People in flats above the ground floor can't safely reach the outside of their windows. They need a window cleaning robot that they set on the glass by hand, that stays there unaided, wets and scrubs the pane by itself and can be lifted off with one hand. It must work on upright, damp glass, framed or frameless, and must not walk over an open edge. It must pass behind guard rails that stand close to the glass. If the mains fails it must stay put until someone fetches it, and if it does fall, a safety rope catches it. Spray and spilt filling water must not reach the electrics. The user washes whatever wipes the glass, so it must come off without tools.

The maker moulds plastics and assembles small household appliances. Its moulds may have three side slides at most, and assembly is by hand with small screwdrivers.

| Need | Target or limit |
|---|---|
| Made a year | 50,000 |
| Height off the glass | 65 mm at most |
| Outline on the glass | 330 x 165 mm at most |
| Mass without water | 1.25 kg at most |
| Width where one hand grips it | 120 mm at most |
| Hold at rest on upright damp glass (friction 0.5) | twice its weight with water, or more |
| Hold after a mains failure | 15 minutes or more |
| Safety rope's fixing | one jerk of 400 N, from a fall of a metre |
| Water on board | 60 ml, sprayed on both sides of the robot |
| Cleaning pace | 5 minutes a square metre or faster |
| Supply | outside adapter, 24 V, 72 W, with a 5.5 x 2.5 mm barrel plug |

## Design

**1. What the glass asks for**

At the mass limit with full water the robot weighs (1.25 + 0.06) x 9.81 = 12.9 N. To hold twice that at a friction of 0.5, it must press on the glass with 52 N. The rope's fixing must take 400 N, and the whole robot may draw 3 A.

**2. Two turning pads that hold, walk and scrub**

Belts beside a suction chamber would grip well. But 25 mm belts leave a 25 mm strip at each side frame that no cloth reaches. I use two round pads instead. One stands while the body swings about it and the other scrubs, and then they change roles.

The pads are 147 mm across on centres 148 mm apart. They stand out 9.5 mm beyond the shell's sides and 11 mm beyond its ends, so cloth meets the frame first. The price is an unwiped patch in each corner of the pane; the buyer has still to be asked whether that will do.

Pads of 165 mm would just fill the allowed outline. Rubbing torque grows with the cube of the diameter, to 1.4 N m, and the weight's lever grows too. The worst case becomes about 2.6 N m, more than the drive below gives.

**3. One fan in the middle**

A drive stands over each disc's centre, so the free place for a fan is between them, where its duct reaches both discs. Air passes the cloth, eight 19 mm windows in each disc and the floor's ports. It leaves through vents between the discs.

- The 70 mm impeller turns at 22,000 rpm, a tip speed of 81 m/s. Half of density times speed squared is 3.9 kPa; I count on 3 kPa with leaking cloth.
- Over the pad ring's 105 mm bore alone that gives 26 N a disc, 52 N for both.
- Impeller, shroud and housing are PBT-GF30. Rim stress is about density x speed² = 10 MPa.

**4. A drive that fits under 65 mm**

If suction spreads under the pad's land to 120 mm across, it presses with 34 N. At a mean 60 mm radius the pad then rubs with 0.5 x 34 x 0.06 = 1.0 N m, and its seal adds 0.1. The hanging body adds 12.9 N x 74 mm = 0.95 N m. With all against it, a drive would meet 2.1 N m if its pad didn't slip first.

The motor is a brushed 385 can, 37.8 mm long with a 12 mm shaft. Upright on the floor at 18 mm it would reach 67.8 mm before any lid. It lies flat, and a worm turns the corner.

- Worm 1:40, then spur pairs 14:37 and 13:47: 382:1.
- Rated: 8 mN m x 382 x 0.49 efficiency = 1.5 N m, against 1.1 for scrubbing. At the current limit: 11.2 mN m gives 2.1 N m, just the worst case with nothing to spare.
- Speed: 7,500 / 382 = 20 rpm.
- The 14-tooth pinion passes 41 N over 4.5 mm of face, about 33 MPa at the root. That is too much for acetal over a long life, so the spur gears are sintered steel. The worm wheel is acetal, moulded on its pinion.
- The output shaft runs in two 688 ball bearings 19 mm apart. A 683 bearing takes the worm's thrust of up to 20 N.

Both drives are the same unit, one turned half round, so one set of tools serves 100,000 a year.

**5. Pads that come off, discs that stay**

The cloth is stretched over a polypropylene ring, which snaps on the acetal disc with four catches. Its 64 pointed dogs find the disc's eight spokes at any angle. The disc is moulded round a stainless hub with a 6 mm square, because plastic alone would wear on so small a drive.

**6. Water at any attitude**

The ABS tank measures about 2,250 mm² x 27 mm inside. A weighted hose follows the water as the robot turns. A small pump sends it past four piezo mesh atomisers, two on each long side, and the rest returns to the tank. Wicks feed the meshes without pressure. Foam rings seal the filler neck and the gear cases.

**7. Power, sensing and leads**

At full load the fan takes 1.5 A, the discs 1.06, the charger 0.19, the atomisers 0.13 and the 5 V supply 0.1: 2.98 A. The fan therefore runs up before the discs start. A 14.8 V, 1 Ah pack keeps the fan and its controller running when the mains fails, and the discs stop.

Sensors on the shell can't lead the overhanging pads. An open edge is found by the fall in suction as a pad's sealing land begins to overhang, and the step is taken back. Two optical sensors only confirm glass under each side.

All leads end in keyed plugs at the main board's edge, and none crosses a turning joint. Only like loads share a kind of plug.

**8. Shell, grips and rope**

The shell is ABS, 57 mm high with the pads. It is 128 mm wide, too wide for the hand, so recesses at the waist bring the grip down to 105 mm.

The rope loops round a 5 mm stainless pin held in both shell halves, 16 mm apart. With the rope 4.5 mm from the lower support, 400 x 4.5 x 11.5 / 16 = 1,290 N mm, or 105 MPa in the pin. Ribs lead the load into the end wall.

**Making**

- Shell, tank, nozzle blocks, fan parts, gear cases, discs, pad rings and worm wheels: injection moulded. The worm wheels' teeth are hobbed. No mould has more than three slides; the nozzle manifold's needs all three, two for its gallery and one for the wicks' bores. The output bearings' seats in the gear cases are bored after moulding.
- Spur gears and disc hubs: pressed and sintered, so all their outlines run straight through in levels.
- Output shaft and worm: turned, with the bearing seats cut in one chucking.
- Motor plates: stamped. Rope pin: headed from wire.
- Seals, filler cap, pump cradle and atomiser seats: pressed in rubber or silicone. Flat gaskets and battery pads: die-cut foam. Mop pads: formed microfibre cloth.
- Bought: motors, bearings, bushes, axles, pump, atomisers, sensors, speaker, battery, hoses, plugs, rope, hook, DC lead and screws.

**Assembly and service**

1. Sensors, speaker, rope pin, rope and lead go into the lower body.
2. Each drive is built from above in its case, then screwed in on its gasket.
3. Duct lid, then the fan with its impeller welded, pressed on and balanced.
4. Nozzle blocks, welded tank, pump and hoses.
5. Battery, then main board and plugs.
6. The finished top lies beside the body on its 240 mm button lead while the last plugs go in. Eight screws from below close the shell.
7. Seals, discs and pads.

For service, pull off the pads. The eight shell screws lie just outside the discs, which can stay on.

**Check against the brief**

| Target | Verdict |
|---|---|
| 50,000 a year | hard tools throughout suit it; tool cycles and hand assembly time to be worked out; not costed |
| Height 65 mm | met, 57 mm |
| Outline 330 x 165 mm | met, 295 x 147 mm over the pads |
| Mass 1.25 kg | met by estimate, 1.05 kg; to be weighed |
| Grip 120 mm | met, 105 mm |
| Hold twice the weight | 0.5 x 52 = 26 N against 10.9 N, 2.4 times; fan pressure to be tested |
| Hold 15 minutes | 1 Ah / 2.6 A = 23 minutes with a new pack; cold and aged packs to be tested |
| Rope jerk 400 N | pin met at 105 MPa against a yield of about 205 MPa for soft 304; plastic ribs to be tested |
| 60 ml, both sides | about 60 ml with no reserve; to be measured, and the tank enlarged if short |
| 5 minutes a square metre | a 30° step covers 77 x 147 mm, which leaves 3.4 s, about one pad turn; to be tested |
| 24 V, 72 W, barrel plug | 71.5 W by the sum above, to be measured; the lead carries the matching socket |
| Open edges, splashes | not shown: a step must stop within the pad's 21 mm land, which is to be worked out; both to be tested |
| Wiping part off without tools | met, it snaps off |

Weak spots:

- During a step one pad carries most of the weight and the swing's torque together, and it slips at about 1 N m. The scrubbing disc must turn the way that lifts the body, on a downward swing too: if it helped that one, its 1.0 N m would add to the weight's 0.95. With the body upright the weight has no lever to offset the scrubbing, which then takes all the standing pad's grip. So the duct needs a valve, not in the model yet, that eases the suction on the scrubbing pad. This needs the first test on wet glass.
- The worm's lead angle is 6.1°, while greased friction of 0.08 holds only about 5°. Without power, the motor's own friction must stop the last creep. It must be measured against the body's pull; if it is too weak, the worm needs a smaller lead angle.
- The supply has almost no current to spare. If the draw measures over 3 A, the charger must be made to pause while both discs work.

design.py (build123d, millimetres) builds the pieces and their assembly, and ends with product, the parts list, where each made piece names the folder of its shop programs. Its other words: bodies: what moves as one, the first standing still; joins: how the copies of a body hold; joints: a tree, each at 0 in the pose drawn; stops: copies that meet at the end of a range; couples: gears, screws, belts and cables; followers: pushed along until they touch; cables: drawn only; order: each copy with the way it comes from, and how far; show: about six seconds of the product at work; carries: the load of its use; yearly: how many are made in a year; spec: the ratings, loads, sizes and flows of such a product; drives: what moves each axis; tools: tool points with their payload. Part 1 of 3:

FILE: design.py
"""Twin-disc window cleaning robot. The glass is z = 0, +y is the cap's end and -y the rope's."""

import math
from functools import cache

from build123d import *


# ---- Moulding
WALL, THIN, RIB = 2, 1.6, 1.4
DRAFT, FINE_DRAFT, PRESS = 1, 0.6, 0.03
SHUT_OFF, ROOT_BLEND = 4, 0.5  # the lean where a mould's halves shut on each other, and the radius at the root of ribs and bosses

# ---- Shell. An inset is measured inward from the outline at the seam.
WIDTH, LENGTH, HEIGHT = 128, 273, 57
CORNER, BOW = 43, 300
UNDERSIDE, KEEL_INSET = 16, 7  # flat underside
BAND, SEAM, SHOULDER = 23, 38, 48
FLOOR = UNDERSIDE + WALL
CEILING = HEIGHT - WALL
SLOPE_INSET, COVER_INSET, LEDGE_INSET = 14, 15, 17.5
LEDGE, LAP = 53, 1.5
GATE_WIDE, GATE_LAP, GATE_DEEP, GATE_ROOM = 6, 1.8, 1.3, 0.6  # the gates of rim, cover and strip lap over their undersides; the room that a vestige is given
COVER_GATE, TANK_GATE = (WIDTH / 2 - COVER_INSET, -40), (38, 85)
GRIP_BACK, GRIP_FLOOR, GRIP_MOUTH, GRIP_THROAT, GRIP_BLEND = 52.5, 40.3, 39, 25, 1.5
STRIP_WIDE, STRIP_CORNER, STRIP_THICK = 25.5, 8.5, 1.2
STRIP_LONG = 152
BUTTON_AT, BUTTON, LIGHT_RING, LIGHT_CORNER, BUTTON_TRAVEL = (0, 63.5), 18.4, 21, 6.5, 1
BUTTON_FLANGE = 52.8
WELL_AT, WELL_ANGLE, WELL_LONG, WELL_WIDE, WELL_FLOOR = (28.4, 99.8), -46, 40, 18, 52.2
CAP_LONG, CAP_THICK, CAP_NECK, CAP_STEM = 33.5, 2.5, -6, -17.5  # neck and stem: along the well from its middle
STEM_D, CAP_LIFT = 2.6, 11

# ---- Screws, all out of sight: thread, pilot, clearance, boss
BIG, BIG_PILOT, BIG_CLEAR, BIG_BOSS = 2.9, 2.3, 3.2, 6.4
SMALL, SMALL_PILOT, SMALL_CLEAR, SMALL_BOSS = 2.2, 1.75, 2.5, 5
CORNER_SCREWS = [(a * 39.5, b * 121) for a in (1, -1) for b in (1, -1)]
WAIST_SCREWS = [(a * 43, b * 30) for a in (1, -1) for b in (1, -1)]
SHELL_SCREW_SEAT, SHELL_POST, SHELL_POST_BORE = 35.5, 9.4, 6.6
COVER_SCREWS = [(0, 115.5), (0, -115.5), (-43, 97), (43, -97)]
CUP_BOTTOM, CUP_FLOOR, CUP_BORE = 48, 49.5, 5.6

# ---- Discs and pads
DISC_Y, PAD_R, PAD_HIGH, CLOTH, HEM_R = 74, 73.5, 14, 3, 61
DISC_R, DISC_TOP, DISC_CREST, DISC_BOTTOM, SPOKES = 58, 12.5, 10.2, 4.8, 8
HUB_D, HUB_BOTTOM, SHAFT_END, DISC_BOSS, DISC_WASHER = 11.5, 7.4, 8, 23, 0.8
HUB_FLANGE, HUB_FLANGE_Z, HUB_LOBES, LOBE_R, LOBE_WIDE = 15, (9.5, 12.5), 6, 9.6, 3.6
RING_BORE_R, RING_RIBS, RING_TEETH = 52.5, 24, 48
DOGS, DOG_R, DOG_FLANK, DOG_POINT, SPOKE_POINT = 8 * SPOKES, 54, 3, 2.1, 1.4
CATCHES, CATCH_WIDE, CATCH_DEEP = 4, 8, 0.5
SEAL_IN, SEAL_OUT, SEAL_FOOT, SEAL_RIB, SEAL_PRESSED = 48, 50, 1.6, 1.2, 0.35
SEAL_LIP, LIP_THICK = 55.2, 0.9

# ---- Disc drive, about its output shaft
MODULE, SHIFT = 0.8, 0.3
WHEEL_PINION, MIDDLE_TEETH, MIDDLE_PINION, OUTPUT_TEETH = 14, 37, 13, 47
WORM_MODULE, WHEEL_TEETH, WHEEL_BACKLASH, WORM_PITCH_D = 0.6, 40, 0.06, 5.6
RATIO = WHEEL_TEETH * MIDDLE_TEETH / WHEEL_PINION * OUTPUT_TEETH / MIDDLE_PINION
WORM_LEAD, WORM_D, WORM_ROOT = math.pi * WORM_MODULE, WORM_PITCH_D + 2 * WORM_MODULE, WORM_PITCH_D - 2.5 * WORM_MODULE
HELIX = math.degrees(math.atan(WORM_MODULE / WORM_PITCH_D))  # the worm's lead angle, and the slant of its wheel's teeth
WHEEL_LEAD = math.pi * WHEEL_TEETH * WORM_PITCH_D
WORM_FROM, WORM_MIDDLE, WORM_THREAD, WORM_SHOULDER, WORM_TO = 3, 16, 9, 26.2, 30.5  # from the motor's face
WORM_HUB, WORM_BORE, WORM_BORE_DEEP, WORM_GAP = 4, 2.28, 10, 0.44
THRUST_BORE, THRUST_D, THRUST_WIDE, THRUST_LEDGE = 3, 7, 3, 5.8  # 683 ball bearing
E_CLIP_Z, E_CLIP_GROOVE, E_CLIP_SLOT = WORM_SHOULDER + THRUST_WIDE, 1.9, 0.55  # DIN 6799 1.9
MIDDLE_ANGLE = 100
CASE_WALL, CASE_BOTTOM, CASE_SPLIT, CASE_ROOF, CASE_TOP = 1.8, 18.7, 36, 41, 42.6
CASE_FLOOR, CASE_EDGE = CASE_BOTTOM + CASE_WALL, 2
BEARING_BORE, BEARING_D, BEARING_WIDE, BEARING_BOSS = 8, 16, 5, 20  # 688 ball bearing
LOW_BEARING, HIGH_BEARING, BEARING_SEAT, BEARING_LEDGE = 16, 35, BEARING_D - PRESS, 6.7
SHAFT_COLLAR, GEAR_FLATS, SQUARE, SQUARE_TO = 10, 8.6, 6, 14.5
CLIP_Z, CLIP_GROOVE, CLIP_SLOT = 28.05, 9.6, 1.1  # DIN 471 10 x 1
OUTPUT_Z, MIDDLE_Z, WHEEL_Z = (22, 28), (21.7, 28.5, 33), (27, 33.6, 38.4)
PINION_Z, PINION_BORE, WHEEL_COLLAR, WHEEL_WEB = (28, 35), 6, 8, 36.4
AXLE, AXLE_LONG, AXLE_FROM = 3, 21.8, 19.6  # needle roller
MOTOR_D, MOTOR_LONG, MOTOR_BOSS, MOTOR_SCREWS, MOTOR_TAB = 27.7, 37.8, 10, 16, 9.1  # 385 can motor
PLATE_WIDE, PLATE_THICK, PLATE_CROWN, PLATE_GRIP = 30, 1.2, 9, 3
BUSH_D, BUSH_LONG = 6, 4
CASE_EAR, CASE_EARS = 3, [(-3, -25.4), (6.8, 42.7), (-27, 43.7)]
CASE_SCREWS = [(-51.8, 34.1), (-18.5, 42), (12.2, -21)]
DOWEL, CRUSH, CASE_DOWELS = 2.5, 0.08, [(-11, -21.8), (-58.9, 14)]
BOARD_REST = (-19, 30)
GASKET, GASKET_SQUEEZED, DRIVE_GASKET = 1.5, 1, (BEARING_BOSS + 0.4, 32)

# ---- Fan
FAN_R, DUCT_HALF, DUCT_TOP, EYE_R = 40, 22, 23.2, 11.8
DUCT_LID = DUCT_TOP + GASKET_SQUEEZED
FAN_BASE = DUCT_LID + CASE_WALL
FAN_ROOF, TOWER_R, TOWER_ROOF = 37, 16.6, 49.3
FAN_TOP, FAN_LEAD_Z, FAN_LEAD_D, PLUG_WINDOW = FAN_ROOF + CASE_WALL, TOWER_ROOF - 1.5, 3, (14.6, 7)
FAN_MOTOR_D, FAN_MOTOR_HIGH, FAN_FOOT, FAN_SHAFT, FAN_RPM = 28, 12.5, 25, 3, 22000
FAN_SCREW_R, COOLING_R, COOLING_D = 7.5, 8.2, 5.5
IMPELLER_R, IMPELLER_EYE, IMPELLER_PLATE, IMPELLER_TOP, BLADES, BLADE_THICK = 35, 13.5, 33.6, 35, 9, 1.2
BLADE_CURVE = [(IMPELLER_EYE + 0.8, 0), (24, 38), (IMPELLER_R - 0.8, 66)]  # radius, and the angle by which it trails
SHROUD_IN, SHROUD_OUT, SHROUD_THICK, SHROUD_PIN = 28.4, 30.8, 1.2, 1.5
FAN_EARS = [(a * 25.5, b * 36.5) for a in (1, -1) for b in (1, -1)]
VENT_X, VENTS, VENT_PITCH = 29.7, 7, 4.5
INLET_R, INLET_D, INLET_ANGLES = 56.5, 2.6, range(139, 156, 4)  # about each disc

# ---- Spray
NOZZLE_LONG, NOZZLE_BOTTOM, NOZZLE_TOP, NOZZLE_FACE = 61, 22, 37.9, 65
MOUTH_LONG, MOUTH_HIGH, VISOR_R, VISOR_TIP = 56, 12.8, 23, 68.3
NOZZLE_FLANGE = (60.2, 61.6)
SILL, NOTCH_BEVEL = (62.8, NOZZLE_BOTTOM - 0.1), 9  # x and z just off the outer edge of the notch's sill
MANIFOLD_X, MANIFOLD_Z, SPLAY, TILT = 45, 32.6, 35, 15
JET_FRONT, JET_BACK = 14.8, 11.8  # along a jet from where the two meet
JET_BORE, JET_SPACING, EAR_BACK, EAR_FACE, WICK_D = 2.6, 14.8, 2.5, 5.1, 2.9
ATOMISER_D, ATOMISER_THICK, SEAT_D, SEAT_HIGH, SEAT_BORE = 13, 0.7, 15, 3.5, 9
TANK_CORNERS = [(23, 44), (56.3, 44), (56.3, 100), (49, 114), (31.5, 114), (31.5, 127), (19, 127), (19, 112), (15, 108), (15, 101), (23, 77.5)]  # 60 ml
TANK_BOTTOM, TANK_TOP, TANK_EARS, NECK_BORE = 18.3, 47.3, [(9.5, 124.5), (18.8, 46.5)], 10
TANK_RESTS, FILLER_GASKET, FILLER_LAND = [(44, 56), (30, 102)], 2, 49.4
HOSE_D, HOSE_BORE, SPIGOT, SPIGOT_BORE, HOSE_BEND = 4.5, 2.5, 3.2, 1.3, 7
PUMP_X, PUMP_Z, PUMP_D, PUMP_BACK, PUMP_FRONT, PUMP_PORT = 29, 46, 12, -19.5, 10.5, 3.2
HOSE_Y, HOSE_Z = 22.5, 42.8  # where the hoses cross the fan
PICKUP_AT, ELBOW_Z, PICKUP_D, PICKUP_BORE, PICKUP_NIPPLE, PICKUP_REACH = (39, 76), 51.4, 3.5, 2.5, (2.95, 1.1), 22
SINKER_D, SINKER_LONG = 8, 10
CRADLE_Y, CRADLE_WIDE, CRADLE_LONG = -4.5, 15, 10

# ---- Electrics and cords
BOARD_X, BOARD_Y, BOARD_Z, BOARD_THICK = (-42, 24), (-109, -40), 45.4, 1.6
BOARD_SCREWS = [(19, -55.5), (-19, -56), (-20, -104)]
KEY_BOARD_Z, KEY_SCREWS, KEY_TONGUE = 45.9, [(15.5, 0), (-15.5, 0)], -20.5  # about the button
BATTERY_AT, BATTERY, BATTERY_PAD = (-40.7, -68), (34.5, 53, 21), 1
BATTERY_SCREWS, BATTERY_COVER = [(-53.5, -98.3), (-34, -38.3)], FLOOR + BATTERY[2] + 1.8 * BATTERY_PAD
SPEAKER_AT, SPEAKER_D, SPEAKER_SEAT, SPEAKER_TAGS = (-43, -106.5), 15, 19.2, 4.7
SENSOR_X, SENSOR_EYE, SENSOR_SCREW, SHROUD_BOTTOM = 50, (5.8, 10.2, 7), 10.5, 10
PRESSURE_AT, PRESSURE_HIGH, PORT_BORE = (-28, -100.5), 3.5, 4
PORT_TOP = BOARD_Z - PRESSURE_HIGH - GASKET_SQUEEZED
ROPE_AT, CORD_Z, ROPE_D, LEAD_X, LEAD_D, GROMMET = (-12, -127.5), 33.5, 4, 3, 3.5, 7
PIN_D, PIN_Z, PIN_COLLAR, PIN_SEAT, PIN_GUIDE = 5, (22, 49.2), (8.5, 1.6), 29, 45
# JST series: pitch, width of one way, depth, height, and how far the plug goes in
PLUGS = {"GH": (1.25, 4.5, 4.05, 4.25, 3.2), "ZH": (1.5, 4.5, 6, 3.7, 4), "PH": (2, 3.9, 7.6, 4.8, 5), "XH": (2.5, 4.9, 11.5, 6.1, 5)}
PLUG_OUT = 3
# name: reference, series, ways, the middle of its mouth, and the way that it faces. Only like loads, with like pins, share a kind of plug
SOCKETS = {
    "lead": ("J1", "XH", 2, (12, BOARD_Y[0]), 270),
    "battery": ("J2", "XH", 3, (BOARD_X[0], -77), 180),
    "fan": ("J3", "XH", 4, (-7.2, BOARD_Y[1]), 90),
    "cap motor": ("J4", "PH", 2, (-37.5, BOARD_Y[1]), 90),
    "rope motor": ("J5", "PH", 2, (19.8, BOARD_Y[1]), 90),
    "pump": ("J6", "GH", 2, (12.6, BOARD_Y[1] - 0.7), 90),
    "speaker": ("J7", "ZH", 2, (BOARD_X[0], -98), 180),
    "right nozzle": ("J8", "PH", 3, (4.4, BOARD_Y[1]), 90),
    "left nozzle": ("J9", "PH", 3, (BOARD_X[0], -55), 180),
    "right sensor": ("J10", "ZH", 3, (-18.5, BOARD_Y[1]), 90),
    "left sensor": ("J11", "ZH", 3, (BOARD_X[0], -65), 180),
    "button": ("J12", "PH", 4, (-28.5, BOARD_Y[1]), 90),
}

ADD, CUT, KEEP = Mode.ADD, Mode.SUBTRACT, Mode.INTERSECT
UP = (Align.CENTER, Align.CENTER, Align.MIN)
DOWN = (Align.CENTER, Align.CENTER, Align.MAX)


def polar(r, angle, about=(0, 0)):
    return about[0] + r * math.cos(math.radians(angle)), about[1] + r * math.sin(math.radians(angle))


MIDDLE_AT = polar(MODULE * (MIDDLE_PINION + OUTPUT_TEETH) / 2, MIDDLE_ANGLE)
WHEEL_AT = polar(MODULE * (WHEEL_PINION + MIDDLE_TEETH) / 2, 180, MIDDLE_AT)
MOTOR_AT = (WHEEL_AT[0] - (WORM_MODULE * WHEEL_TEETH + WORM_PITCH_D) / 2, WHEEL_AT[1] - WORM_MIDDLE)
MOTOR_PLANE = Plane((*MOTOR_AT, CASE_SPLIT), x_dir=(1, 0, 0), z_dir=(0, 1, 0))
DRIVES = [Location((0, DISC_Y, 0)), Location((0, -DISC_Y, 0), (0, 0, 180))]
SIDES = [Location(), Location((0, 0, 0), (0, 0, 180))]
MANIFOLD = Location((MANIFOLD_X, 0, MANIFOLD_Z), (0, TILT, 0))
JETS = [Plane((0, 0, 0), x_dir=(0, 0, 1), z_dir=(*polar(1, side * SPLAY), 0)) for side in (1, -1)]
NECK_AT, STEM_AT = polar(CAP_NECK, WELL_ANGLE, WELL_AT), polar(CAP_STEM, WELL_ANGLE, WELL_AT)
FAN_MOTOR_SCREWS, COOLING_HOLES = ([polar(r, first + 120 * k) for k in range(3)] for r, first in ((FAN_SCREW_R, 90), (COOLING_R, 30)))
DISCS = [(0, DISC_Y), (0, -DISC_Y)]


def on_both_drives(spots):
    return [(side * x, side * (DISC_Y + y)) for side in (1, -1) for x, y in spots]


# ---- Features that many pieces share

def rise(sketch, root, tip, draft=FINE_DRAFT, mode=ADD):
    """Extrudes a flat sketch from the height root to the height tip, narrowing toward the tip."""
    faces = [Pos(0, 0, root) * (f if (f.normal_at().Z > 0) == (tip > root) else -f) for f in sketch.faces()]
    return extrude(faces, abs(tip - root), taper=draft, mode=mode)


def blend(edges, z, r):
    """Rounds those of the edges that lie at the height z."""
    fillet(edges.filter_by_position(Axis.Z, z - 0.01, z + 0.01), r)


def tub(sketch, mouth, floor, r, mode=ADD):
    """As rise, with the edges at the floor rounded: the outside of a shell, or the room in it."""
    with BuildPart(mode=Mode.PRIVATE) as solid:
        rise(sketch, mouth, floor)
        blend(solid.edges(), floor, r)
    add(solid.part, mode=mode)


def rounds(spots, d):
    with BuildSketch() as sketch:
        with Locations(*spots):
            Circle(d / 2)
    return sketch.sketch


def oblongs(spots, wide, long, corner=0):
    with BuildSketch() as sketch:
        with Locations(*spots):
            RectangleRounded(wide, long, corner) if corner else Rectangle(wide, long)
    return sketch.sketch


def pillars(spots, d, root, tip, mode=ADD, draft=FINE_DRAFT):
    """Round bosses or cored holes, d across at the root or mouth."""
    return rise(rounds(spots, d), root, tip, draft, mode)


def holes(spots, d, start, end):
    return pillars(spots, d, start, end, CUT, 0)


def turned(points, spots=((0, 0),), mode=ADD):
    """Revolves an outline of (radius, height) about an upright axis at each spot."""
    solid = Solid.revolve(Face(Wire.make_polygon([(r, 0, z) for r, z in points])), 360, Axis.Z)
    for spot in spots:
        add(Pos(*spot) * solid, mode=mode)


def hoop(inner, outer, root, tip, spots=((0, 0),)):
    """A round wall with draft on both faces."""
    lean = abs(tip - root) * math.tan(math.radians(DRAFT))
    turned([(inner - lean, root), (outer + lean, root), (outer, tip), (inner, tip)], spots)


def ears(spots, d, toward, reach=5):
    """Round-ended lugs, each running from its screw toward a point."""
    with BuildSketch() as sketch:
        for spot, goal in zip(spots, toward):
            angle = math.degrees(math.atan2(goal[1] - spot[1], goal[0] - spot[0]))
            with Locations(spot):
                Circle(d / 2)
            with Locations(polar(reach / 2, angle, spot)):
                Rectangle(reach, d, rotation=angle)
    return sketch.sketch


# ---- Shell

def plan(inset):
    """The shell from above: straight sides, round corners and bowed ends."""
    side, r, bow = WIDTH / 2 - inset, CORNER - inset, BOW - inset
    x, far = WIDTH / 2 - CORNER, LENGTH / 2 - BOW
    y = far + math.sqrt((BOW - CORNER) ** 2 - x * x)
    meet = polar(r, math.degrees(math.atan2(y - far, x)), (x, y))
    with BuildSketch() as sketch:
        with BuildLine():
            for s in (1, -1):
                Line((s * side, -s * y), (s * side, s * y))
                RadiusArc((s * side, s * y), (s * meet[0], s * meet[1]), -r)
                RadiusArc((s * meet[0], s * meet[1]), (-s * meet[0], s * meet[1]), -bow)
                RadiusArc((-s * meet[0], s * meet[1]), (-s * side, s * y), -r)
        make_face()
    return sketch.sketch


@cache
def skin(*levels):
    """A solid through levels of (height, inset, radius of the blend there)."""
    with BuildPart() as solid:
        loft([Pos(0, 0, z) * plan(inset) for z, inset, _ in levels], ruled=True)
        for z, _, r in levels:
            if r:
                blend(solid.edges(), z, r)
    return solid.part


@cache
def grips(grow):
    """The two finger recesses at the waist, grown by a wall."""
    edge, slant = WIDTH / 2 + 0.6 - grow, grow * 0.45
    half = [(GRIP_BACK - grow, GRIP_THROAT + slant), (edge, GRIP_MOUTH + slant), (edge, 60), (80, 60)]
    with BuildSketch() as outline:
        Polygon(*[(x, -y) for x, y in half], *half[::-1], align=None)
        fillet(outline.vertices().group_by(Axis.X)[0], 9 + grow)
        if not grow:
            fillet(outline.vertices().filter_by(lambda v: abs(abs(v.Y) - GRIP_MOUTH) < 0.01), 11)
    with BuildPart() as recess:
        add(Pos(0, 0, GRIP_FLOOR - grow) * outline.sketch)
        extrude(amount=HEIGHT - GRIP_FLOOR + 5, dir=(-0.07, 0, 1))
        if not grow:
            fillet(recess.faces().sort_by(Axis.Z)[0].edges().filter_by(lambda e: e.center().X < 75 and abs(e.center().Y) < 59), 2.5)
        mirror(about=Plane.YZ)
    return recess.part


def lap(outer, inner):
    """The band of the seam's half lap; it stops short of the grips."""
    with BuildSketch() as sketch:
        add(plan(outer))
        add(plan(inner), mode=CUT)
        Rectangle(2 * WIDTH, 2 * GRIP_MOUTH + 18 + 2 * outer, mode=CUT)
    return sketch.sketch


def suction_ports():
    with BuildSketch() as sketch:
        with Locations(*DISCS):
            Circle(SEAL_IN - SEAL_RIB - 1)
        Circle(FAN_R - 3, mode=KEEP)
        fillet(sketch.vertices(), 1.2)
    return sketch.sketch


def duct_rooms(wall):
    """The suction duct between the two exhaust chambers."""
    with BuildSketch() as sketch:
        Circle(FAN_R - 0.9 - wall / 2)
        with Locations((DUCT_HALF, 0), (-DUCT_HALF, 0)):
            Rectangle(wall, 2 * FAN_R, mode=CUT)
        fillet(sketch.vertices(), 1.5)
    return sketch.sketch


def cord_notches():
    """Openings in the rope end for the rope's sleeve and the lead's grommet."""
    lean = (SEAM + 3 - CORD_Z) * math.tan(math.radians(SHUT_OFF))
    with BuildPart() as notches:
        with BuildSketch(Plane.XZ.offset(LENGTH / 2 - 4)):
            for x, d in ((ROPE_AT[0], GROMMET + 0.6), (LEAD_X, GROMMET)):
                with BuildLine():
                    Polyline((x - d / 2, CORD_Z), (x - d / 2 - lean, SEAM + 3), (x + d / 2 + lean, SEAM + 3), (x + d / 2, CORD_Z))
                    ThreePointArc((x + d / 2, CORD_Z), (x, CORD_Z - d / 2), (x - d / 2, CORD_Z))
                make_face()
        extrude(amount=6, dir=(0, -1, 0))
    return notches.part


def nozzle_notches(outward):
    """Openings for the nozzle blocks. The mould's halves meet across each on a leaning plane through the sill's edge, and its ends are drafted both ways from there."""
    end, bevel, lean = NOZZLE_LONG / 2 + 0.15, math.tan(math.radians(NOTCH_BEVEL)), math.radians(SHUT_OFF)
    half = [(SILL[0] + out, end + abs(out) * bevel) for out in (-4, 0, outward)[:3 if outward else 2]]
    with BuildPart() as notches:
        with BuildSketch(Plane.XY.offset(SILL[1])):
            Polygon(*[(x, -y) for x, y in half], *half[::-1], align=None)
        extrude(amount=NOZZLE_HIGH + 1, dir=(math.sin(lean), 0, math.cos(lean)))
        mirror(about=Plane.YZ)
    return notches.part


SENSORS = [(SENSOR_X, 0), (-SENSOR_X, 0)]
SENSOR_SCREWS = [(x, SENSOR_SCREW) for x, _ in SENSORS]
ROPE_RIBS = oblongs([(ROPE_AT[0] + s * 2.4, ROPE_AT[1] - 5.5) for s in (1, -1)], RIB + 0.1, 8)  # lead a fall into the end wall
CASE_POSTS = on_both_drives(CASE_EARS)
GRILLE = [polar(r, angle, DISCS[1]) for r, angles in ((54.6, (213.7, 217, 220.3)), (57.5, (215.4, 218.6))) for angle in angles]
AIR_INLETS = on_both_drives([polar(INLET_R, angle) for angle in INLET_ANGLES])


def make_lower_body():
    with BuildPart() as body:
        add(skin((UNDERSIDE, KEEL_INSET, 2), (BAND, 0.3, 3), (SEAM, 0, 0)))
        rise(lap(1.05, WALL + 1), SEAM, SEAM + LAP, 0)
        with BuildPart(mode=CUT):  # the room inside, less the rope pin's boss and the ribs behind the nozzle blocks and beside the battery
            add(skin((FLOOR, KEEL_INSET + 0.85, 1), (BAND + 0.8, WALL + 0.3, 1), (SEAM + 3, WALL - 0.05, 0)))
            pillars([ROPE_AT], PIN_D + 5, UNDERSIDE, PIN_SEAT, CUT)
            rise(ROPE_RIBS, UNDERSIDE, PIN_SEAT, mode=CUT)
            rise(oblongs([(a * (NOZZLE_FLANGE[0] - 2.25), b * (NOZZLE_LONG / 2 + 2)) for a in (1, -1) for b in (1, -1)], 4.5, 1.8), UNDERSIDE, SEAM - 1, mode=CUT)
            rise(oblongs([(BATTERY_AT[0] - BATTERY[0] / 2 - 2.5, BATTERY_AT[1] + s * 16) for s in (1, -1)], 4.4, RIB + 0.2), UNDERSIDE, FLOOR + 15, mode=CUT)
        # suction duct and exhaust chambers
        pillars([(0, 0)], 2 * FAN_R + 0.2, FLOOR, DUCT_TOP)
        blend(body.edges(Select.LAST), FLOOR, ROOT_BLEND)
        tub(duct_rooms(CASE_WALL), DUCT_TOP, FLOOR, CASE_WALL / 2, CUT)
        rise(suction_ports(), FLOOR, UNDERSIDE, 0, CUT)
        with BuildSketch(Plane.XY.offset(UNDERSIDE)):
            with GridLocations(2 * VENT_X, VENT_PITCH, 2, VENTS):
                SlotOverall(10.5, 2.6)
        extrude(amount=WALL + CASE_WALL / 2, mode=CUT)
        # grooves of the disc seals and openings of the drives
        for inner in (SEAL_IN - SEAL_RIB, SEAL_OUT):
            hoop(inner, inner + SEAL_RIB, UNDERSIDE, UNDERSIDE - SEAL_FOOT + 0.1, DISCS)
        holes(DISCS, DRIVE_GASKET[0], FLOOR, UNDERSIDE)
        holes(DISCS, DRIVE_GASKET[1] + 0.6, FLOOR, CASE_BOTTOM - GASKET_SQUEEZED)
        # posts for fan, drives, tank and board
        for spots, top, pilot in ((FAN_EARS, DUCT_LID, SMALL_PILOT), (CASE_POSTS, CASE_SPLIT - CASE_EAR, BIG_PILOT), (TANK_EARS, TANK_TOP - WALL, BIG_PILOT), (BOARD_SCREWS, BOARD_Z, BIG_PILOT)):
            pillars(spots, BIG_BOSS, FLOOR - 0.5, top)
            blend(body.edges(Select.LAST), FLOOR, ROOT_BLEND)
            pillars(spots, pilot, top, max(FLOOR - 0.5, top - 25), CUT)
        pillars(TANK_RESTS, 6, FLOOR, TANK_BOTTOM)
        holes([TANK_GATE], GATE_WIDE, FLOOR, TANK_BOTTOM - GATE_ROOM)  # dimple under the tank's gate
        rise(oblongs(on_both_drives([(MOTOR_AT[0], MOTOR_AT[1] - 25)]), 12, RIB + 0.2), FLOOR, CASE_SPLIT - MOTOR_D / 2)
        # tubes of the shell screws
        pillars(CORNER_SCREWS + WAIST_SCREWS, SHELL_POST, FLOOR - 0.5, SEAM)
        fillet(body.edges(Select.NEW), ROOT_BLEND)
        tub(rounds(CORNER_SCREWS + WAIST_SCREWS, SHELL_POST_BORE), UNDERSIDE - 0.1, SHELL_SCREW_SEAT, 0.3, CUT)
        holes(CORNER_SCREWS + WAIST_SCREWS, BIG_CLEAR, SHELL_SCREW_SEAT - 1, SEAM)
        # notches of the nozzle blocks
        add(nozzle_notches(WALL), mode=CUT)
        # shrouds of the drop sensors
        rise(oblongs(SENSORS, SENSOR_EYE[0] + 3.6, SENSOR_EYE[1] + 3.6, 1.5), UNDERSIDE, SHROUD_BOTTOM)
        blend(body.edges(Select.LAST), UNDERSIDE, ROOT_BLEND)
        rise(oblongs(SENSORS, SENSOR_EYE[0] + 0.6, SENSOR_EYE[1] + 0.6), FLOOR, SHROUD_BOTTOM - 0.1, mode=CUT)
        pillars(SENSOR_SCREWS, SMALL_BOSS, UNDERSIDE, SHROUD_BOTTOM + 0.6)
        blend(body.edges(Select.LAST), UNDERSIDE, ROOT_BLEND)
        pillars(SENSOR_SCREWS, SMALL_PILOT, FLOOR, SHROUD_BOTTOM + 1.8, CUT)
        # battery bay and the posts of its cover
        rise(oblongs([(BATTERY_AT[0] - 3.3, BATTERY_AT[1] + s * (BATTERY[1] / 2 + 1.3)) for s in (1, -1)], 12, RIB + 0.2), FLOOR, FLOOR + 12)
        rise(oblongs([(BATTERY_AT[0] + BATTERY[0] / 2 + 1.3, BATTERY_AT[1] + s * 22) for s in (1, -1)], RIB + 0.2, 8), FLOOR, FLOOR + 12)
        pillars(BATTERY_SCREWS, SMALL_BOSS + 0.2, FLOOR - 0.5, BATTERY_COVER)
        pillars(BATTERY_SCREWS, SMALL_PILOT, BATTERY_COVER, BATTERY_COVER - 10, CUT)
        # speaker pocket
        hoop(SPEAKER_D / 2 + 0.2, SPEAKER_D / 2 + 1.4, FLOOR, SPEAKER_SEAT + 3, [SPEAKER_AT])
        hoop(SPEAKER_D / 2 - 1.4, SPEAKER_D / 2 + 0.6, FLOOR, SPEAKER_SEAT, [SPEAKER_AT])
        holes(GRILLE, 2, FLOOR, UNDERSIDE)
        # the port that the pressure sensor comes down on
        pillars([PRESSURE_AT], PORT_BORE + 3.8, FLOOR, PORT_TOP)
        blend(body.edges(Select.LAST), FLOOR, ROOT_BLEND)
        pillars([PRESSURE_AT], PORT_BORE, PORT_TOP, UNDERSIDE, CUT)
        # inlets of the cooling air; the gear cases stand over them against splashes
        holes(AIR_INLETS, INLET_D, FLOOR, UNDERSIDE)
        # rope pin's hole and the cords' notches
        pillars([ROPE_AT], PIN_D + 0.25, PIN_SEAT, FLOOR + 1, CUT)
        add(cord_notches(), mode=CUT)
    return body.part


def well(grow=0.0):
    with BuildSketch() as sketch:
        with Locations(WELL_AT):
            SlotOverall(WELL_LONG + 2 * grow, WELL_WIDE + 2 * grow, rotation=WELL_ANGLE)
    return sketch.sketch


def gate_room(at):
    """Clears the vestige of a gate on an edge that faces +x."""
    return oblongs([(at[0] + GATE_ROOM - GATE_LAP, at[1])], 2 * GATE_LAP + 0.3, GATE_WIDE + 2)


def make_rim():
    with BuildPart() as rim:
        add(skin((SEAM, 0, 0), (SHOULDER, 0.3, 1.5), (HEIGHT, SLOPE_INSET, 1.5)))
        add(grips(0), mode=CUT)
        fillet(rim.edges(Select.NEW), GRIP_BLEND)
        with BuildPart(mode=CUT):  # the room inside, less the grips' walls and the bosses
            add(skin((SEAM - 1, WALL - 0.03, 0), (SHOULDER - 1.1, WALL + 0.3, WALL / 2), (LEDGE, 11.6, WALL / 2)))
            add(grips(WALL), mode=CUT)
            pillars(CORNER_SCREWS, BIG_BOSS, LEDGE + 1, SEAM, CUT)
            with BuildPart(mode=CUT):  # takes the rope pin high up; a web between the corner screws stiffens the rim against a fall
                x, y = CORNER_SCREWS[1]
                pillars([ROPE_AT], PIN_D + 3.6, LEDGE + 1, PIN_GUIDE)
                rise(ROPE_RIBS, LEDGE + 1, PIN_GUIDE)
                rise(oblongs([(0, y)], 2 * x, WALL), LEDGE + 1, PIN_GUIDE + 0.5)
                rise(oblongs([(ROPE_AT[0], y - 2)], WALL, 4), LEDGE + 1, PIN_GUIDE + 0.5)
                rise(oblongs([(0, y + 2)], 7, 3), LEDGE + 1, CUP_BOTTOM)
                pillars([ROPE_AT], PIN_D + 0.3, PIN_GUIDE, LEDGE + 1, CUT)
        # the lap's groove leaves a land for the gate, free over the rope's notch
        rise(lap(0.9, WALL + 0.5) - oblongs([(ROPE_AT[0], -LENGTH / 2)], GATE_WIDE + 1, 10), SEAM, SEAM + LAP + 0.2, 0, CUT)
        pillars(CORNER_SCREWS, BIG_PILOT, SEAM, LEDGE - 1.5, CUT)
        turned([(0, PIN_GUIDE), (PIN_D / 2 + 0.7, PIN_GUIDE), (PIN_D / 2, PIN_GUIDE + 0.7), (0, PIN_GUIDE + 0.7)], [ROPE_AT], CUT)
        # recess and ledge of the cover
        rise(plan(COVER_INSET - 0.15), HEIGHT + 1, CEILING, 0, CUT)
        rise(plan(LEDGE_INSET), CEILING, LEDGE - 1, 0, CUT)
        rise(well(THIN + 0.3), CEILING, LEDGE - 1, 0, CUT)
        rise(gate_room(COVER_GATE), CEILING, LEDGE - 1, 0, CUT)  # for the stub of the cover's gate
        # cups of the cover's screws
        pillars(COVER_SCREWS, CUP_BORE + 3.2, CEILING, CUP_BOTTOM)
        pillars(COVER_SCREWS, CUP_BORE, CEILING, CUP_FLOOR, CUT)
        holes(COVER_SCREWS, SMALL_CLEAR, CUP_FLOOR, CUP_BOTTOM)
    return rim.part


def strip(grow=0.0):
    return oblongs([(0, 0)], STRIP_WIDE + 2 * grow, STRIP_LONG + 2 * grow, STRIP_CORNER + grow)


def key(side, at=(0, 0)):
    """A rounded square that is concentric with the light ring."""
    return oblongs([at], side, side, LIGHT_CORNER + (side - LIGHT_RING) / 2)


KEY_BOSSES = [(BUTTON_AT[0] + x, BUTTON_AT[1] + y) for x, y in KEY_SCREWS]
STRIP_BED = CEILING - 1


def make_top_cover():
    with BuildPart() as cover:
        rise(plan(COVER_INSET), CEILING, HEIGHT, DRAFT)
        fillet(cover.faces().sort_by(Axis.Z)[-1].edges(), 0.4)
        rise(strip(THIN), CEILING, STRIP_BED, 0)
        rise(strip(0.15), HEIGHT, HEIGHT - STRIP_THICK, 0, CUT)
        rise(gate_room((STRIP_WIDE / 2 - GATE_ROOM, 0)), HEIGHT - STRIP_THICK, HEIGHT - STRIP_THICK - GATE_ROOM, 0, CUT)  # under the strip's gate
        rise(key(LIGHT_RING + 0.15, BUTTON_AT), HEIGHT, STRIP_BED, 0, CUT)
        rise(oblongs([(COVER_GATE[0] - GATE_LAP / 2, COVER_GATE[1])], GATE_LAP, GATE_WIDE), CEILING, CEILING - GATE_DEEP, 0)  # stub of the gate at its tallest
        # filler well
        rise(well(THIN), CEILING, WELL_FLOOR - RIB, DRAFT)
        rise(well(), HEIGHT, WELL_FLOOR, DRAFT, CUT)
        holes([NECK_AT], NECK_BORE + 3.6, WELL_FLOOR, WELL_FLOOR - RIB)
        holes([STEM_AT], STEM_D, WELL_FLOOR, WELL_FLOOR - RIB)
        # bosses
        pillars(WAIST_SCREWS, BIG_BOSS - 0.2, CEILING, SEAM)
        pillars(WAIST_SCREWS, BIG_PILOT, SEAM, CEILING, CUT)
        for spots, tip in ((COVER_SCREWS, CUP_FLOOR), (KEY_BOSSES, KEY_BOARD_Z + BOARD_THICK)):
            pillars(spots, SMALL_BOSS - 0.2, CEILING, tip)
            pillars(spots, SMALL_PILOT, tip, CEILING + 0.4, CUT)
    return cover.part


def make_trim_strip():
    with BuildPart() as trim:
        rise(strip(), 0, STRIP_THICK, DRAFT)
        rise(key(LIGHT_RING + 0.15, BUTTON_AT), 0, STRIP_THICK, 0, CUT)
    return trim.part


def make_light_ring():
    with BuildPart() as ring:
        rise(key(LIGHT_RING), STRIP_BED, HEIGHT, 0)
        rise(key(LIGHT_RING + 3), STRIP_BED, BUTTON_FLANGE, 0)  # flange
        rise(key(BUTTON + 0.45), BUTTON_FLANGE, HEIGHT + 0.1, mode=CUT)
    return ring.part


SWITCH_HIGH = 4.8  # 5 when free, so it holds the button up; it makes at 4, the legs land at 3.8, and it is solid at 3.7


def make_button():
    board = KEY_BOARD_Z + BOARD_THICK
    with BuildPart() as button:
        rise(key(BUTTON), BUTTON_FLANGE, HEIGHT)
        fillet(button.faces().sort_by(Axis.Z)[-1].edges(), 0.4)
        # flange, hollow, stem and four stop legs
        rise(key(LIGHT_RING + 1), BUTTON_FLANGE, BUTTON_FLANGE - 1, 0)
        rise(key(BUTTON - 2.6), BUTTON_FLANGE - 1, HEIGHT - RIB, DRAFT, CUT)
        pillars([(0, 0)], 2.4, HEIGHT - RIB, board + SWITCH_HIGH)
        pillars([polar(BUTTON / 2, 90 * k) for k in range(4)], 2, BUTTON_FLANGE - 1, board + BUTTON_TRAVEL)
    return button.part


def make_filler_cap():
    """About the tank's neck, lying along x. It is pulled up on its stem until the plug clears the cover, and swung aside."""
    under, end = HEIGHT - CAP_THICK, 0.3 - WELL_LONG / 2 - CAP_NECK
    stem, barb = STEM_D / 2 + 0.05, WELL_FLOOR - RIB - CAP_LIFT
    with BuildPart() as cap:
        with BuildSketch(Plane.XY.offset(under)):
            with Locations((end + CAP_LONG / 2, 0)):
                SlotOverall(CAP_LONG, WELL_WIDE - 0.6)
        extrude(amount=CAP_THICK)
        fillet(cap.faces().sort_by(Axis.Z)[-1].edges(), 0.6)
        turned([(0, HEIGHT - 0.35), (6.2, HEIGHT - 0.35), (7.2, HEIGHT + 0.1), (0, HEIGHT + 0.1)], [(end + WELL_WIDE / 2 - 0.3, 0)], CUT)
        # hollow plug, and the stem, a wiping fit in the well's floor
        turned([(3.4, under), (NECK_BORE / 2 + 0.25, under), (NECK_BORE / 2 + 0.25, under - 4), (NECK_BORE / 2 - 0.4, under - 5), (3.4, under - 5)])
        turned([(0, under), (stem, under), (stem, barb), (1.8, barb), (1.8, barb - 0.4), (0.9, barb - 1.5), (0, barb - 1.5)], [(CAP_STEM - CAP_NECK, 0)])
        holes([(0, 0)], 1.3, HEIGHT, under)
    return cap.part


# ---- Discs

def make_pad():
    r = PAD_HIGH / 2
    with BuildPart() as pad:
        with BuildSketch(Plane.XZ):  # the hem round the ring
            with BuildLine():
                for t in (0, CLOTH):
                    Line((0, t), (PAD_R - r, t))
                    ThreePointArc((PAD_R - r, t), (PAD_R - t, r), (PAD_R - r, PAD_HIGH - t))
                    Line((PAD_R - r, PAD_HIGH - t), (HEM_R + t, PAD_HIGH - t))
                Line((0, 0), (0, CLOTH))
                RadiusArc((HEM_R + CLOTH, PAD_HIGH - CLOTH), (HEM_R, PAD_HIGH), CLOTH)
            make_face()
        revolve(axis=Axis.Z)
    return pad.part


def spokes(inner, outer, thick, count):
    with BuildSketch() as sketch:
        with PolarLocations((inner + outer) / 2, count):
            Rectangle(outer - inner, thick)
    return sketch.sketch


def make_pad_ring():
    """Carries the cloth and snaps over the disc's skirt."""
    r, bend, wall = PAD_HIGH / 2 - CLOTH, PAD_R - PAD_HIGH / 2, DISC_BOTTOM - CLOTH
    seat = DISC_R + 0.15
    with BuildPart() as ring:
        with BuildSketch(Plane.XZ):
            with BuildLine():
                Polyline((bend, DISC_BOTTOM), (RING_BORE_R, DISC_BOTTOM), (RING_BORE_R, CLOTH), (bend, CLOTH))
                RadiusArc((bend, CLOTH), (bend + r, CLOTH + r), -r)
                Line((bend + r, CLOTH + r), (bend + r - wall, CLOTH + r))
                RadiusArc((bend + r - wall, CLOTH + r), (bend, DISC_BOTTOM), r - wall)
            make_face()
        revolve(axis=Axis.Z)
        # pilot wall, and in its gaps the catches: 60 N pull the ring off, a quarter of that peels it
        hoop(seat, seat + 1.2, DISC_BOTTOM, DISC_BOTTOM + 3)
        rise(spokes(seat - 1, seat + 2, CATCH_WIDE + 2.6, CATCHES), DISC_BOTTOM + 4, DISC_BOTTOM, 0, CUT)
        with BuildPart():
            barb = DISC_R - CATCH_DEEP
            turned([(seat - 0.05, DISC_BOTTOM), (seat + 1.25, DISC_BOTTOM), (seat + 1.15, DISC_TOP), (seat + 0.2, DISC_TOP), (barb, DISC_CREST + 1), (barb, DISC_CREST + 0.6), (seat, DISC_CREST)])
            rise(spokes(seat - 2, seat + 3, CATCH_WIDE, CATCHES), DISC_BOTTOM, DISC_TOP, mode=KEEP)
        with Locations((0, 0, CLOTH)), PolarLocations(HEM_R, RING_TEETH):  # teeth that drive the cloth
            Cone(0.45, 0.8, 0.7, align=DOWN)
        with BuildPart():  # pointed dogs: they turn the ring until the disc's spokes drop between them, however it is put on
            half, shoulder = (2 * DOG_R * math.tan(math.pi / DOGS) - WALL - 0.3) / 2, DISC_BOTTOM + DOG_FLANK
            with BuildSketch(Plane.YZ.offset(DOG_R - 1)) as dog:
                Polygon((-half, DISC_BOTTOM), (half, DISC_BOTTOM), (half - 0.05, shoulder), (0, shoulder + DOG_POINT), (0.05 - half, shoulder), align=None)
            dog = extrude(amount=3, mode=Mode.PRIVATE)
            with PolarLocations(0, DOGS, 180 / DOGS):
                add(dog)
            turned([(DOG_R - 0.15, DISC_BOTTOM), (DOG_R + 1.3, DISC_BOTTOM), (DOG_R + 1.2, DISC_TOP), (DOG_R - 0.05, DISC_TOP)], mode=KEEP)
        with BuildPart():  # ribs under the hem
            rise(spokes(HEM_R - 0.3, bend + r - 0.8, RIB, RING_RIBS), DISC_BOTTOM - 0.2, PAD_HIGH - CLOTH)
            turned([(bend - 0.2, PAD_HIGH - CLOTH + 0.1), (bend + r, CLOTH + r + 0.4), (PAD_R, PAD_HIGH)], mode=CUT)
    return ring.part


def flats(d, across, along=None):
    with BuildSketch() as sketch:
        Circle(d / 2)
        Rectangle(along or 2 * d, across, mode=KEEP)
    return sketch.sketch


HUB_BORE = flats(BEARING_BORE + 0.15, SQUARE + 0.05, SQUARE + 0.05)


def hub_flange():
    with BuildSketch() as sketch:
        Circle(HUB_FLANGE / 2)
        with PolarLocations(LOBE_R / 2, HUB_LOBES):
            RectangleRounded(LOBE_R, LOBE_WIDE, 1)
    return sketch.sketch


def make_disc_hub():
    """The screw clamps it to the shaft's shoulder, steel on steel."""
    with BuildPart() as hub:
        pillars([(0, 0)], HUB_D, HUB_BOTTOM, SQUARE_TO, draft=0)
        rise(hub_flange(), *HUB_FLANGE_Z, 0)
        rise(HUB_BORE, HUB_BOTTOM, SQUARE_TO, 0, CUT)
    return hub.part


def make_disc():
    """Moulded round its hub. Air passes its windows."""
    web, skirt, boss = DISC_TOP - CASE_WALL, DISC_R - 2.4, DISC_BOSS / 2
    with BuildPart() as disc:
        turned([(0, DISC_TOP), (DISC_R - 0.9, DISC_TOP), (DISC_R - 0.8, DISC_CREST + 0.7), (DISC_R, DISC_CREST), (DISC_R - 0.06, DISC_BOTTOM + 0.5), (DISC_R - 0.5, DISC_BOTTOM), (skirt, DISC_BOTTOM), (skirt - 0.15, web), (0, web)])
        turned([(0, HUB_BOTTOM + 0.2), (boss - 0.1, HUB_BOTTOM + 0.2), (boss, web), (boss, SQUARE_TO - 0.2), (0, SQUARE_TO - 0.2)])
        with BuildSketch(Plane.YZ.offset(boss - 1)):  # spokes, pointed to find their way between the ring's dogs
            Polygon((WALL / 2, web), (-WALL / 2, web), (0.05 - WALL / 2, DISC_BOTTOM + SPOKE_POINT), (0, DISC_BOTTOM), (WALL / 2 - 0.05, DISC_BOTTOM + SPOKE_POINT), align=None)
        spoke = extrude(amount=skirt + 1.6 - boss, dir=(1, 0, 0), mode=Mode.PRIVATE)
        with PolarLocations(0, SPOKES):
            add(spoke)
        blend(disc.edges(), web, CASE_WALL / 2)
        with PolarLocations(32, SPOKES, 180 / SPOKES):
            Cylinder(9.5, PAD_HIGH, align=UP, mode=CUT)
        holes([(0, 0)], HUB_D, HUB_BOTTOM, SQUARE_TO)
        rise(hub_flange(), *HUB_FLANGE_Z, 0, CUT)
    return disc.part


def make_disc_seal():
    """Bonded in its groove. The long, flat lip presses with 1 N, and with 3 N under suction: 0.1 N m of drag.."""
    inner, outer, foot, tip = SEAL_IN + 0.1, SEAL_OUT - 0.1, UNDERSIDE - SEAL_FOOT, DISC_TOP - SEAL_PRESSED
    with BuildPart() as seal:
        turned([(inner, UNDERSIDE), (outer, UNDERSIDE), (outer, foot), (SEAL_LIP, tip + LIP_THICK), (SEAL_LIP, tip), (outer, foot - LIP_THICK), (inner, foot - LIP_THICK)])
    return seal.part


# ---- Disc drive

@cache
def gear(module, teeth, shift=0.0, backlash=0.07):
    """Involute teeth of 20 degrees, the first on +x; each is thinned by backlash."""
    angle, pitch = math.radians(20), module * teeth / 2
    base, root, tip = pitch * math.cos(angle), pitch - (1.25 - shift) * module, pitch + (1 + shift) * module
    involute = lambda a: math.tan(a) - a
    thick = module * (math.pi / 2 + 2 * shift * math.tan(angle)) - backlash
    half = lambda r: math.degrees(thick / 2 / pitch + involute(angle) - involute(math.acos(min(1, base / r))))
    foot, step, edges = max(base, root), 360 / teeth, []
    for k in range(teeth):
        at = lambda r, side: polar(r, k * step + side * half(r))
        for side in (-1, 1):
            edges.append(Edge.make_three_point_arc(at(foot, side), at(0.55 * foot + 0.45 * tip, side), at(tip, side)))
            if root < base:
                edges.append(Edge.make_line(at(root, side), at(foot, side)))
        edges.append(Edge.make_three_point_arc(at(tip, -1), polar(tip, k * step), at(tip, 1)))
        edges.append(Edge.make_three_point_arc(at(root, 1), polar(root, (k + 0.5) * step), polar(root, (k + 1) * step - half(root))))
    return Face(Wire(edges))


def mesh(turn, teeth, toward, mate_teeth):
    """The turn of a gear that meshes with one standing at turn; toward points from that one to it."""
    return toward + 180 + (180 - (turn - toward) * teeth) / mate_teeth


MIDDLE_TURN = mesh(0, OUTPUT_TEETH, MIDDLE_ANGLE, MIDDLE_PINION)
WHEEL_TURN = mesh(MIDDLE_TURN, MIDDLE_TEETH, 180, WHEEL_PINION)
WORM_TURN = (WHEEL_TURN - 180) * WHEEL_TEETH % 360
OUTPUT_BORE = flats(SHAFT_COLLAR + 0.1, GEAR_FLATS + 0.1)
OUTPUT_HOLES = rounds([polar(11, 30 + 60 * k) for k in range(6)], 6)
MIDDLE_BORE, WHEEL_BORE = BUSH_D, AXLE + 0.15  # the first is H7: the bushes are sold oversize, and close to size in it


def make_output_gear():
    with BuildPart() as wheel:
        rise(gear(MODULE, OUTPUT_TEETH, -SHIFT), *OUTPUT_Z, 0)
        rise(OUTPUT_BORE + OUTPUT_HOLES, *OUTPUT_Z, 0, CUT)
    return wheel.part


def make_middle_gear():
    with BuildPart() as cluster:
        rise(gear(MODULE, MIDDLE_PINION, SHIFT), *MIDDLE_Z[:2], 0)
        rise(gear(MODULE, MIDDLE_TEETH, -SHIFT), *MIDDLE_Z[1:], 0)
        holes([(0, 0)], MIDDLE_BORE, MIDDLE_Z[0], MIDDLE_Z[2])
    return cluster.part


def make_wheel_pinion():
    """Of steel, for its teeth pass up to 41 N. The worm wheel is moulded through it and round the ends of its teeth."""
    with BuildPart() as pinion:
        rise(gear(MODULE, WHEEL_PINION, SHIFT), *PINION_Z, 0)
        holes([(0, 0)], PINION_BORE, *PINION_Z)
    return pinion.part


def make_worm_wheel(toothed=True):
    """Its teeth slant to the right hand, at the worm's lead angle. Its hub runs on the axle, and a collar keeps the pinion on it."""
    pitch, wide = WORM_MODULE * WHEEL_TEETH / 2, WHEEL_Z[2] - WHEEL_Z[1]
    twist = 360 * wide / WHEEL_LEAD
    with BuildPart() as cluster:
        pillars([(0, 0)], WHEEL_COLLAR, WHEEL_Z[0], WHEEL_Z[1], draft=0)
        if toothed:
            teeth = Location((0, 0, WHEEL_Z[1]), -twist / 2) * gear(WORM_MODULE, WHEEL_TEETH, 0, WHEEL_BACKLASH)
            add(Solid.extrude_linear_with_rotation(teeth, (0, 0, WHEEL_Z[1]), (0, 0, wide), twist))
        else:
            pillars([(0, 0)], 2 * (pitch + WORM_MODULE), *WHEEL_Z[1:], draft=0)
        turned([(3.3, WHEEL_Z[2]), (pitch - 2.4, WHEEL_Z[2]), (pitch - 2.5, WHEEL_Z[1] + WALL), (pitch - 4, WHEEL_Z[1] + WALL), (pitch - 4.6, WHEEL_WEB), (3.4, WHEEL_WEB)], mode=CUT)
        add(make_wheel_pinion(), mode=CUT)
        holes([(0, 0)], WHEEL_BORE, WHEEL_Z[0], WHEEL_Z[2])
    return cluster.part


@cache
def make_worm():
    """One start, right-handed; z runs from the motor's face. A ball bearing between its shoulder and a clip takes the thrust both ways."""
    start, end, hub = WORM_MIDDLE - WORM_THREAD / 2, WORM_MIDDLE + WORM_THREAD / 2, WORM_HUB / 2
    tip, root, journal = WORM_D / 2, WORM_ROOT / 2, THRUST_BORE / 2
    flank = (tip + 0.2 - root) * math.tan(math.radians(20))
    with BuildPart() as groove:
        with BuildLine():
            Helix(WORM_LEAD, WORM_LEAD, root)
        with BuildSketch(Plane.XZ):
            Polygon((root, -WORM_GAP / 2), (tip + 0.2, -WORM_GAP / 2 - flank), (tip + 0.2, WORM_GAP / 2 + flank), (root, WORM_GAP / 2), align=None)
        sweep(is_frenet=True)
    with BuildPart() as worm:
        turned([(0, WORM_FROM), (hub, WORM_FROM), (hub, start), (tip, start), (tip, end), (hub, end), (hub, WORM_SHOULDER), (journal, WORM_SHOULDER), (journal, WORM_TO - 0.3), (journal - 0.3, WORM_TO), (0, WORM_TO)])
        rise(rounds([(0, 0)], WORM_HUB) - rounds([(0, 0)], E_CLIP_GROOVE), E_CLIP_Z, E_CLIP_Z + E_CLIP_SLOT, 0, CUT)
        for k in range(-3, 3):
            add(Pos(0, 0, WORM_MIDDLE + k * WORM_LEAD) * groove.part, mode=CUT)
        bore = WORM_BORE / 2
        turned([(0, WORM_FROM), (bore + 0.3, WORM_FROM), (bore, WORM_FROM + 0.3), (bore, WORM_FROM + WORM_BORE_DEEP), (0, WORM_FROM + WORM_BORE_DEEP + 0.6 * bore)], mode=CUT)
    return worm.part

SHAFT_TOP, SHAFT_THREAD, SHAFT_DRILLED = HIGH_BEARING + BEARING_WIDE, 8, 10


def make_output_shaft():
    seat, collar, low = BEARING_BORE / 2, SHAFT_COLLAR / 2, LOW_BEARING + BEARING_WIDE
    with BuildPart() as shaft:
        turned([(0, SHAFT_END), (seat - 0.4, SHAFT_END), (seat, SHAFT_END + 0.4), (seat, low), (collar, low), (collar, HIGH_BEARING - 0.4), (collar - 0.4, HIGH_BEARING), (seat, HIGH_BEARING), (seat, SHAFT_TOP - 0.4), (seat - 0.4, SHAFT_TOP), (0, SHAFT_TOP)])
        rise(oblongs([(0, 0)], 12, 12) - oblongs([(0, 0)], SQUARE, SQUARE), SHAFT_END, SQUARE_TO, 0, CUT)
        rise(oblongs([(0, s * (GEAR_FLATS / 2 + 2)) for s in (1, -1)], 12, 4), OUTPUT_Z[0], HIGH_BEARING, 0, CUT)
        rise(rounds([(0, 0)], 12) - rounds([(0, 0)], CLIP_GROOVE), CLIP_Z, CLIP_Z + CLIP_SLOT, 0, CUT)
        turned([(0, SHAFT_END), (1.5, SHAFT_END), (1.5, SHAFT_END + SHAFT_THREAD), (1.25, SHAFT_END + SHAFT_THREAD), (1.25, SHAFT_END + SHAFT_DRILLED), (0, SHAFT_END + SHAFT_DRILLED + 0.75)], mode=CUT)  # M3
    return shaft.part


PLATE_LOW, PLATE_HIGH = CASE_FLOOR - CASE_SPLIT, CASE_ROOF - CASE_SPLIT
PLATE_HOLES = [((0, 0), MOTOR_BOSS + 0.1), ((MOTOR_SCREWS / 2, 0), 2.8), ((-MOTOR_SCREWS / 2, 0), 2.8)]
PLATE_OUTLINE = [(s * x, y, r) for s in (1, -1) for x, y, r in [(PLATE_WIDE / 2, PLATE_LOW, 1), (PLATE_WIDE / 2, PLATE_HIGH, 1), (9, PLATE_HIGH, 1), (5, PLATE_CROWN, 2)][::s]]


def make_motor_plate():
    with BuildPart() as plate:
        with BuildSketch() as outline:
            Polygon(*[p[:2] for p in PLATE_OUTLINE], align=None)
            for x, y, r in PLATE_OUTLINE:
                fillet(outline.vertices().sort_by_distance((x, y, 0))[0], r)
            for at, d in PLATE_HOLES:
                with Locations(at):
                    Circle(d / 2, mode=CUT)
        extrude(amount=PLATE_THICK)
    return plate.part


CASE_BACK, CASE_FRONT, CASE_SIDE = MOTOR_AT[1] - 0.5 - CASE_WALL, 39.7, MOTOR_AT[0] - PLATE_WIDE / 2 - 0.4 - CASE_WALL


@cache
def case_plan(inset):
    big, small = 21.9 - inset, 18 - inset
    lean = math.degrees(math.acos((big - small) / math.hypot(*MIDDLE_AT)))
    with BuildSketch() as sketch:
        Circle(big)
        with Locations(MIDDLE_AT):
            Circle(small)
        Polygon(polar(big, MIDDLE_ANGLE - lean), polar(small, MIDDLE_ANGLE - lean, MIDDLE_AT), MIDDLE_AT, (0, 0), align=None)
        Polygon((CASE_SIDE + inset, CASE_BACK + inset), (-4, CASE_BACK + inset), (-4, CASE_FRONT - inset), (-46.2 + inset / 2, CASE_FRONT - inset), (CASE_SIDE + inset, 20 - inset / 3), align=None)
        fillet(sketch.vertices().filter_by(lambda v: v.X < -10 and (v.X > CASE_SIDE + 3 or v.Y > 15)), 2.5)
    return sketch.sketch


def case_ears(spots, d):
    """Lugs outside the case's wall."""
    toward = [(0, 0) if y < 0 else MIDDLE_AT if x > 0 else (x, 0) if x > -45 else (0, y) if x < CASE_SIDE else (x + 3, y - 1.6) for x, y in spots]
    return ears(spots, d, toward, 5.2 if d > BIG_BOSS else 3.3)


def motor_cuts(front):
    """Clears the motor's can as far as front, and seats the worm's bearing between two ledges."""
    with Locations(MOTOR_PLANE.offset(front)):
        Cylinder(MOTOR_D / 2 + 0.2, 10, align=DOWN, mode=CUT)
    with Locations(MOTOR_PLANE.offset(WORM_TO + 0.3)):
        Cylinder(THRUST_LEDGE / 2, 8, align=DOWN, mode=CUT)
    with Locations(MOTOR_PLANE.offset(WORM_SHOULDER + THRUST_WIDE / 2)):
        Cylinder((THRUST_D - PRESS) / 2, THRUST_WIDE + 0.04, mode=CUT)


def plate_grips(root, tip):
    """Two pockets with a lead-in that pinch the motor plate's corners: case and lid hold it by all four."""
    x, y, way = MOTOR_AT[0], MOTOR_AT[1] + PLATE_THICK / 2, math.copysign(1, tip - root)
    wide, thick = PLATE_WIDE - 2 * PRESS, PLATE_THICK - 2 * PRESS
    rise(oblongs([(x + s * (PLATE_WIDE / 2 - 0.4), y) for s in (1, -1)], 3.8, 4.4), root, tip)
    rise(oblongs([(x, y)], wide, thick), tip, root, 0, CUT)
    rise(oblongs([(x, y)], wide + 0.4, thick + 0.4), tip, tip - 0.6 * way, 20, CUT)


def axle_seat(spot, mouth, floor):
    """A blind hole with a lead-in; the axle is captive between two of them."""
    r = AXLE / 2 + 0.01
    turned([(0, mouth), (r + 0.3, mouth), (r, mouth + math.copysign(0.3, floor - mouth)), (r, floor), (0, floor)], [spot], CUT)


SADDLE_AT = (MOTOR_AT[0], MOTOR_AT[1] + WORM_SHOULDER + 2)
SADDLE, SADDLE_HOLLOW, SADDLE_ROOF = oblongs([SADDLE_AT], THRUST_D + 3.6, 6.6), oblongs([SADDLE_AT], THRUST_D, 3, 0.8), CASE_SPLIT - THRUST_D / 2 - CASE_WALL


def make_gear_case(stock=0):
    """stock: what the moulding leaves in the bearing's seat for boring."""
    x, y = MOTOR_AT
    with BuildPart() as case:
        tub(case_plan(0), CASE_SPLIT, CASE_BOTTOM, CASE_EDGE)
        rise(case_ears(CASE_EARS, BIG_BOSS + 1), CASE_SPLIT, CASE_SPLIT - CASE_EAR, 0)
        rise(case_ears(CASE_SCREWS, SMALL_BOSS), CASE_SPLIT, CASE_SPLIT - 7)
        rise(case_ears(CASE_DOWELS, SMALL_BOSS), CASE_SPLIT, CASE_SPLIT - WALL, 0)
        tub(case_plan(CASE_WALL), CASE_SPLIT, CASE_FLOOR, CASE_WALL / 2, CUT)
        holes(CASE_EARS, BIG_CLEAR, CASE_SPLIT, CASE_SPLIT - CASE_EAR)
        pillars(CASE_SCREWS, SMALL_PILOT + 0.1, CASE_SPLIT, CASE_SPLIT - 5.8, CUT)
        r, top = DOWEL / 2, CASE_SPLIT + WALL  # two dowels locate the lid, between crush ribs
        turned([(0, CASE_SPLIT), (r, CASE_SPLIT), (r, top - 0.6), (r - 0.3, top), (0, top)], CASE_DOWELS)
        # bearing seat, whose boss pilots the case in the floor
        pillars([(0, 0)], BEARING_BOSS + 0.1, LOW_BEARING + BEARING_WIDE, LOW_BEARING - 1.2)
        seat, top = BEARING_SEAT / 2 - stock, LOW_BEARING + BEARING_WIDE
        turned([(0, 0), (BEARING_LEDGE, 0), (BEARING_LEDGE, LOW_BEARING), (seat, LOW_BEARING), (seat, top - 0.4 - stock), (seat + 0.4 + stock, top), (0, top)], mode=CUT)
        for spot, top in ((MIDDLE_AT, MIDDLE_Z[0] - 0.2), (WHEEL_AT, WHEEL_Z[0] - 0.2)):
            pillars([spot], 7, CASE_FLOOR, top)
            blend(case.edges(Select.LAST), CASE_FLOOR, ROOT_BLEND)
            axle_seat(spot, top, AXLE_FROM)
        # slot of the motor plate, and the saddle of the worm's bearing, cored from below
        rise(oblongs([(x + s * (PLATE_WIDE / 2 - 0.4), y + PLATE_THICK + 1.1) for s in (1, -1)], 4.4, 1.5), CASE_FLOOR, CASE_SPLIT)
        rise(oblongs([(x + PLATE_WIDE / 2 + 1.15, y + 0.6)], 1.7, 4.6), CASE_FLOOR, CASE_SPLIT)
        plate_grips(CASE_FLOOR, CASE_FLOOR + PLATE_GRIP)
        rise(SADDLE, CASE_FLOOR, CASE_SPLIT)
        rise(SADDLE_HOLLOW, CASE_BOTTOM, SADDLE_ROOF, mode=CUT)
        motor_cuts(0)
    return case.part
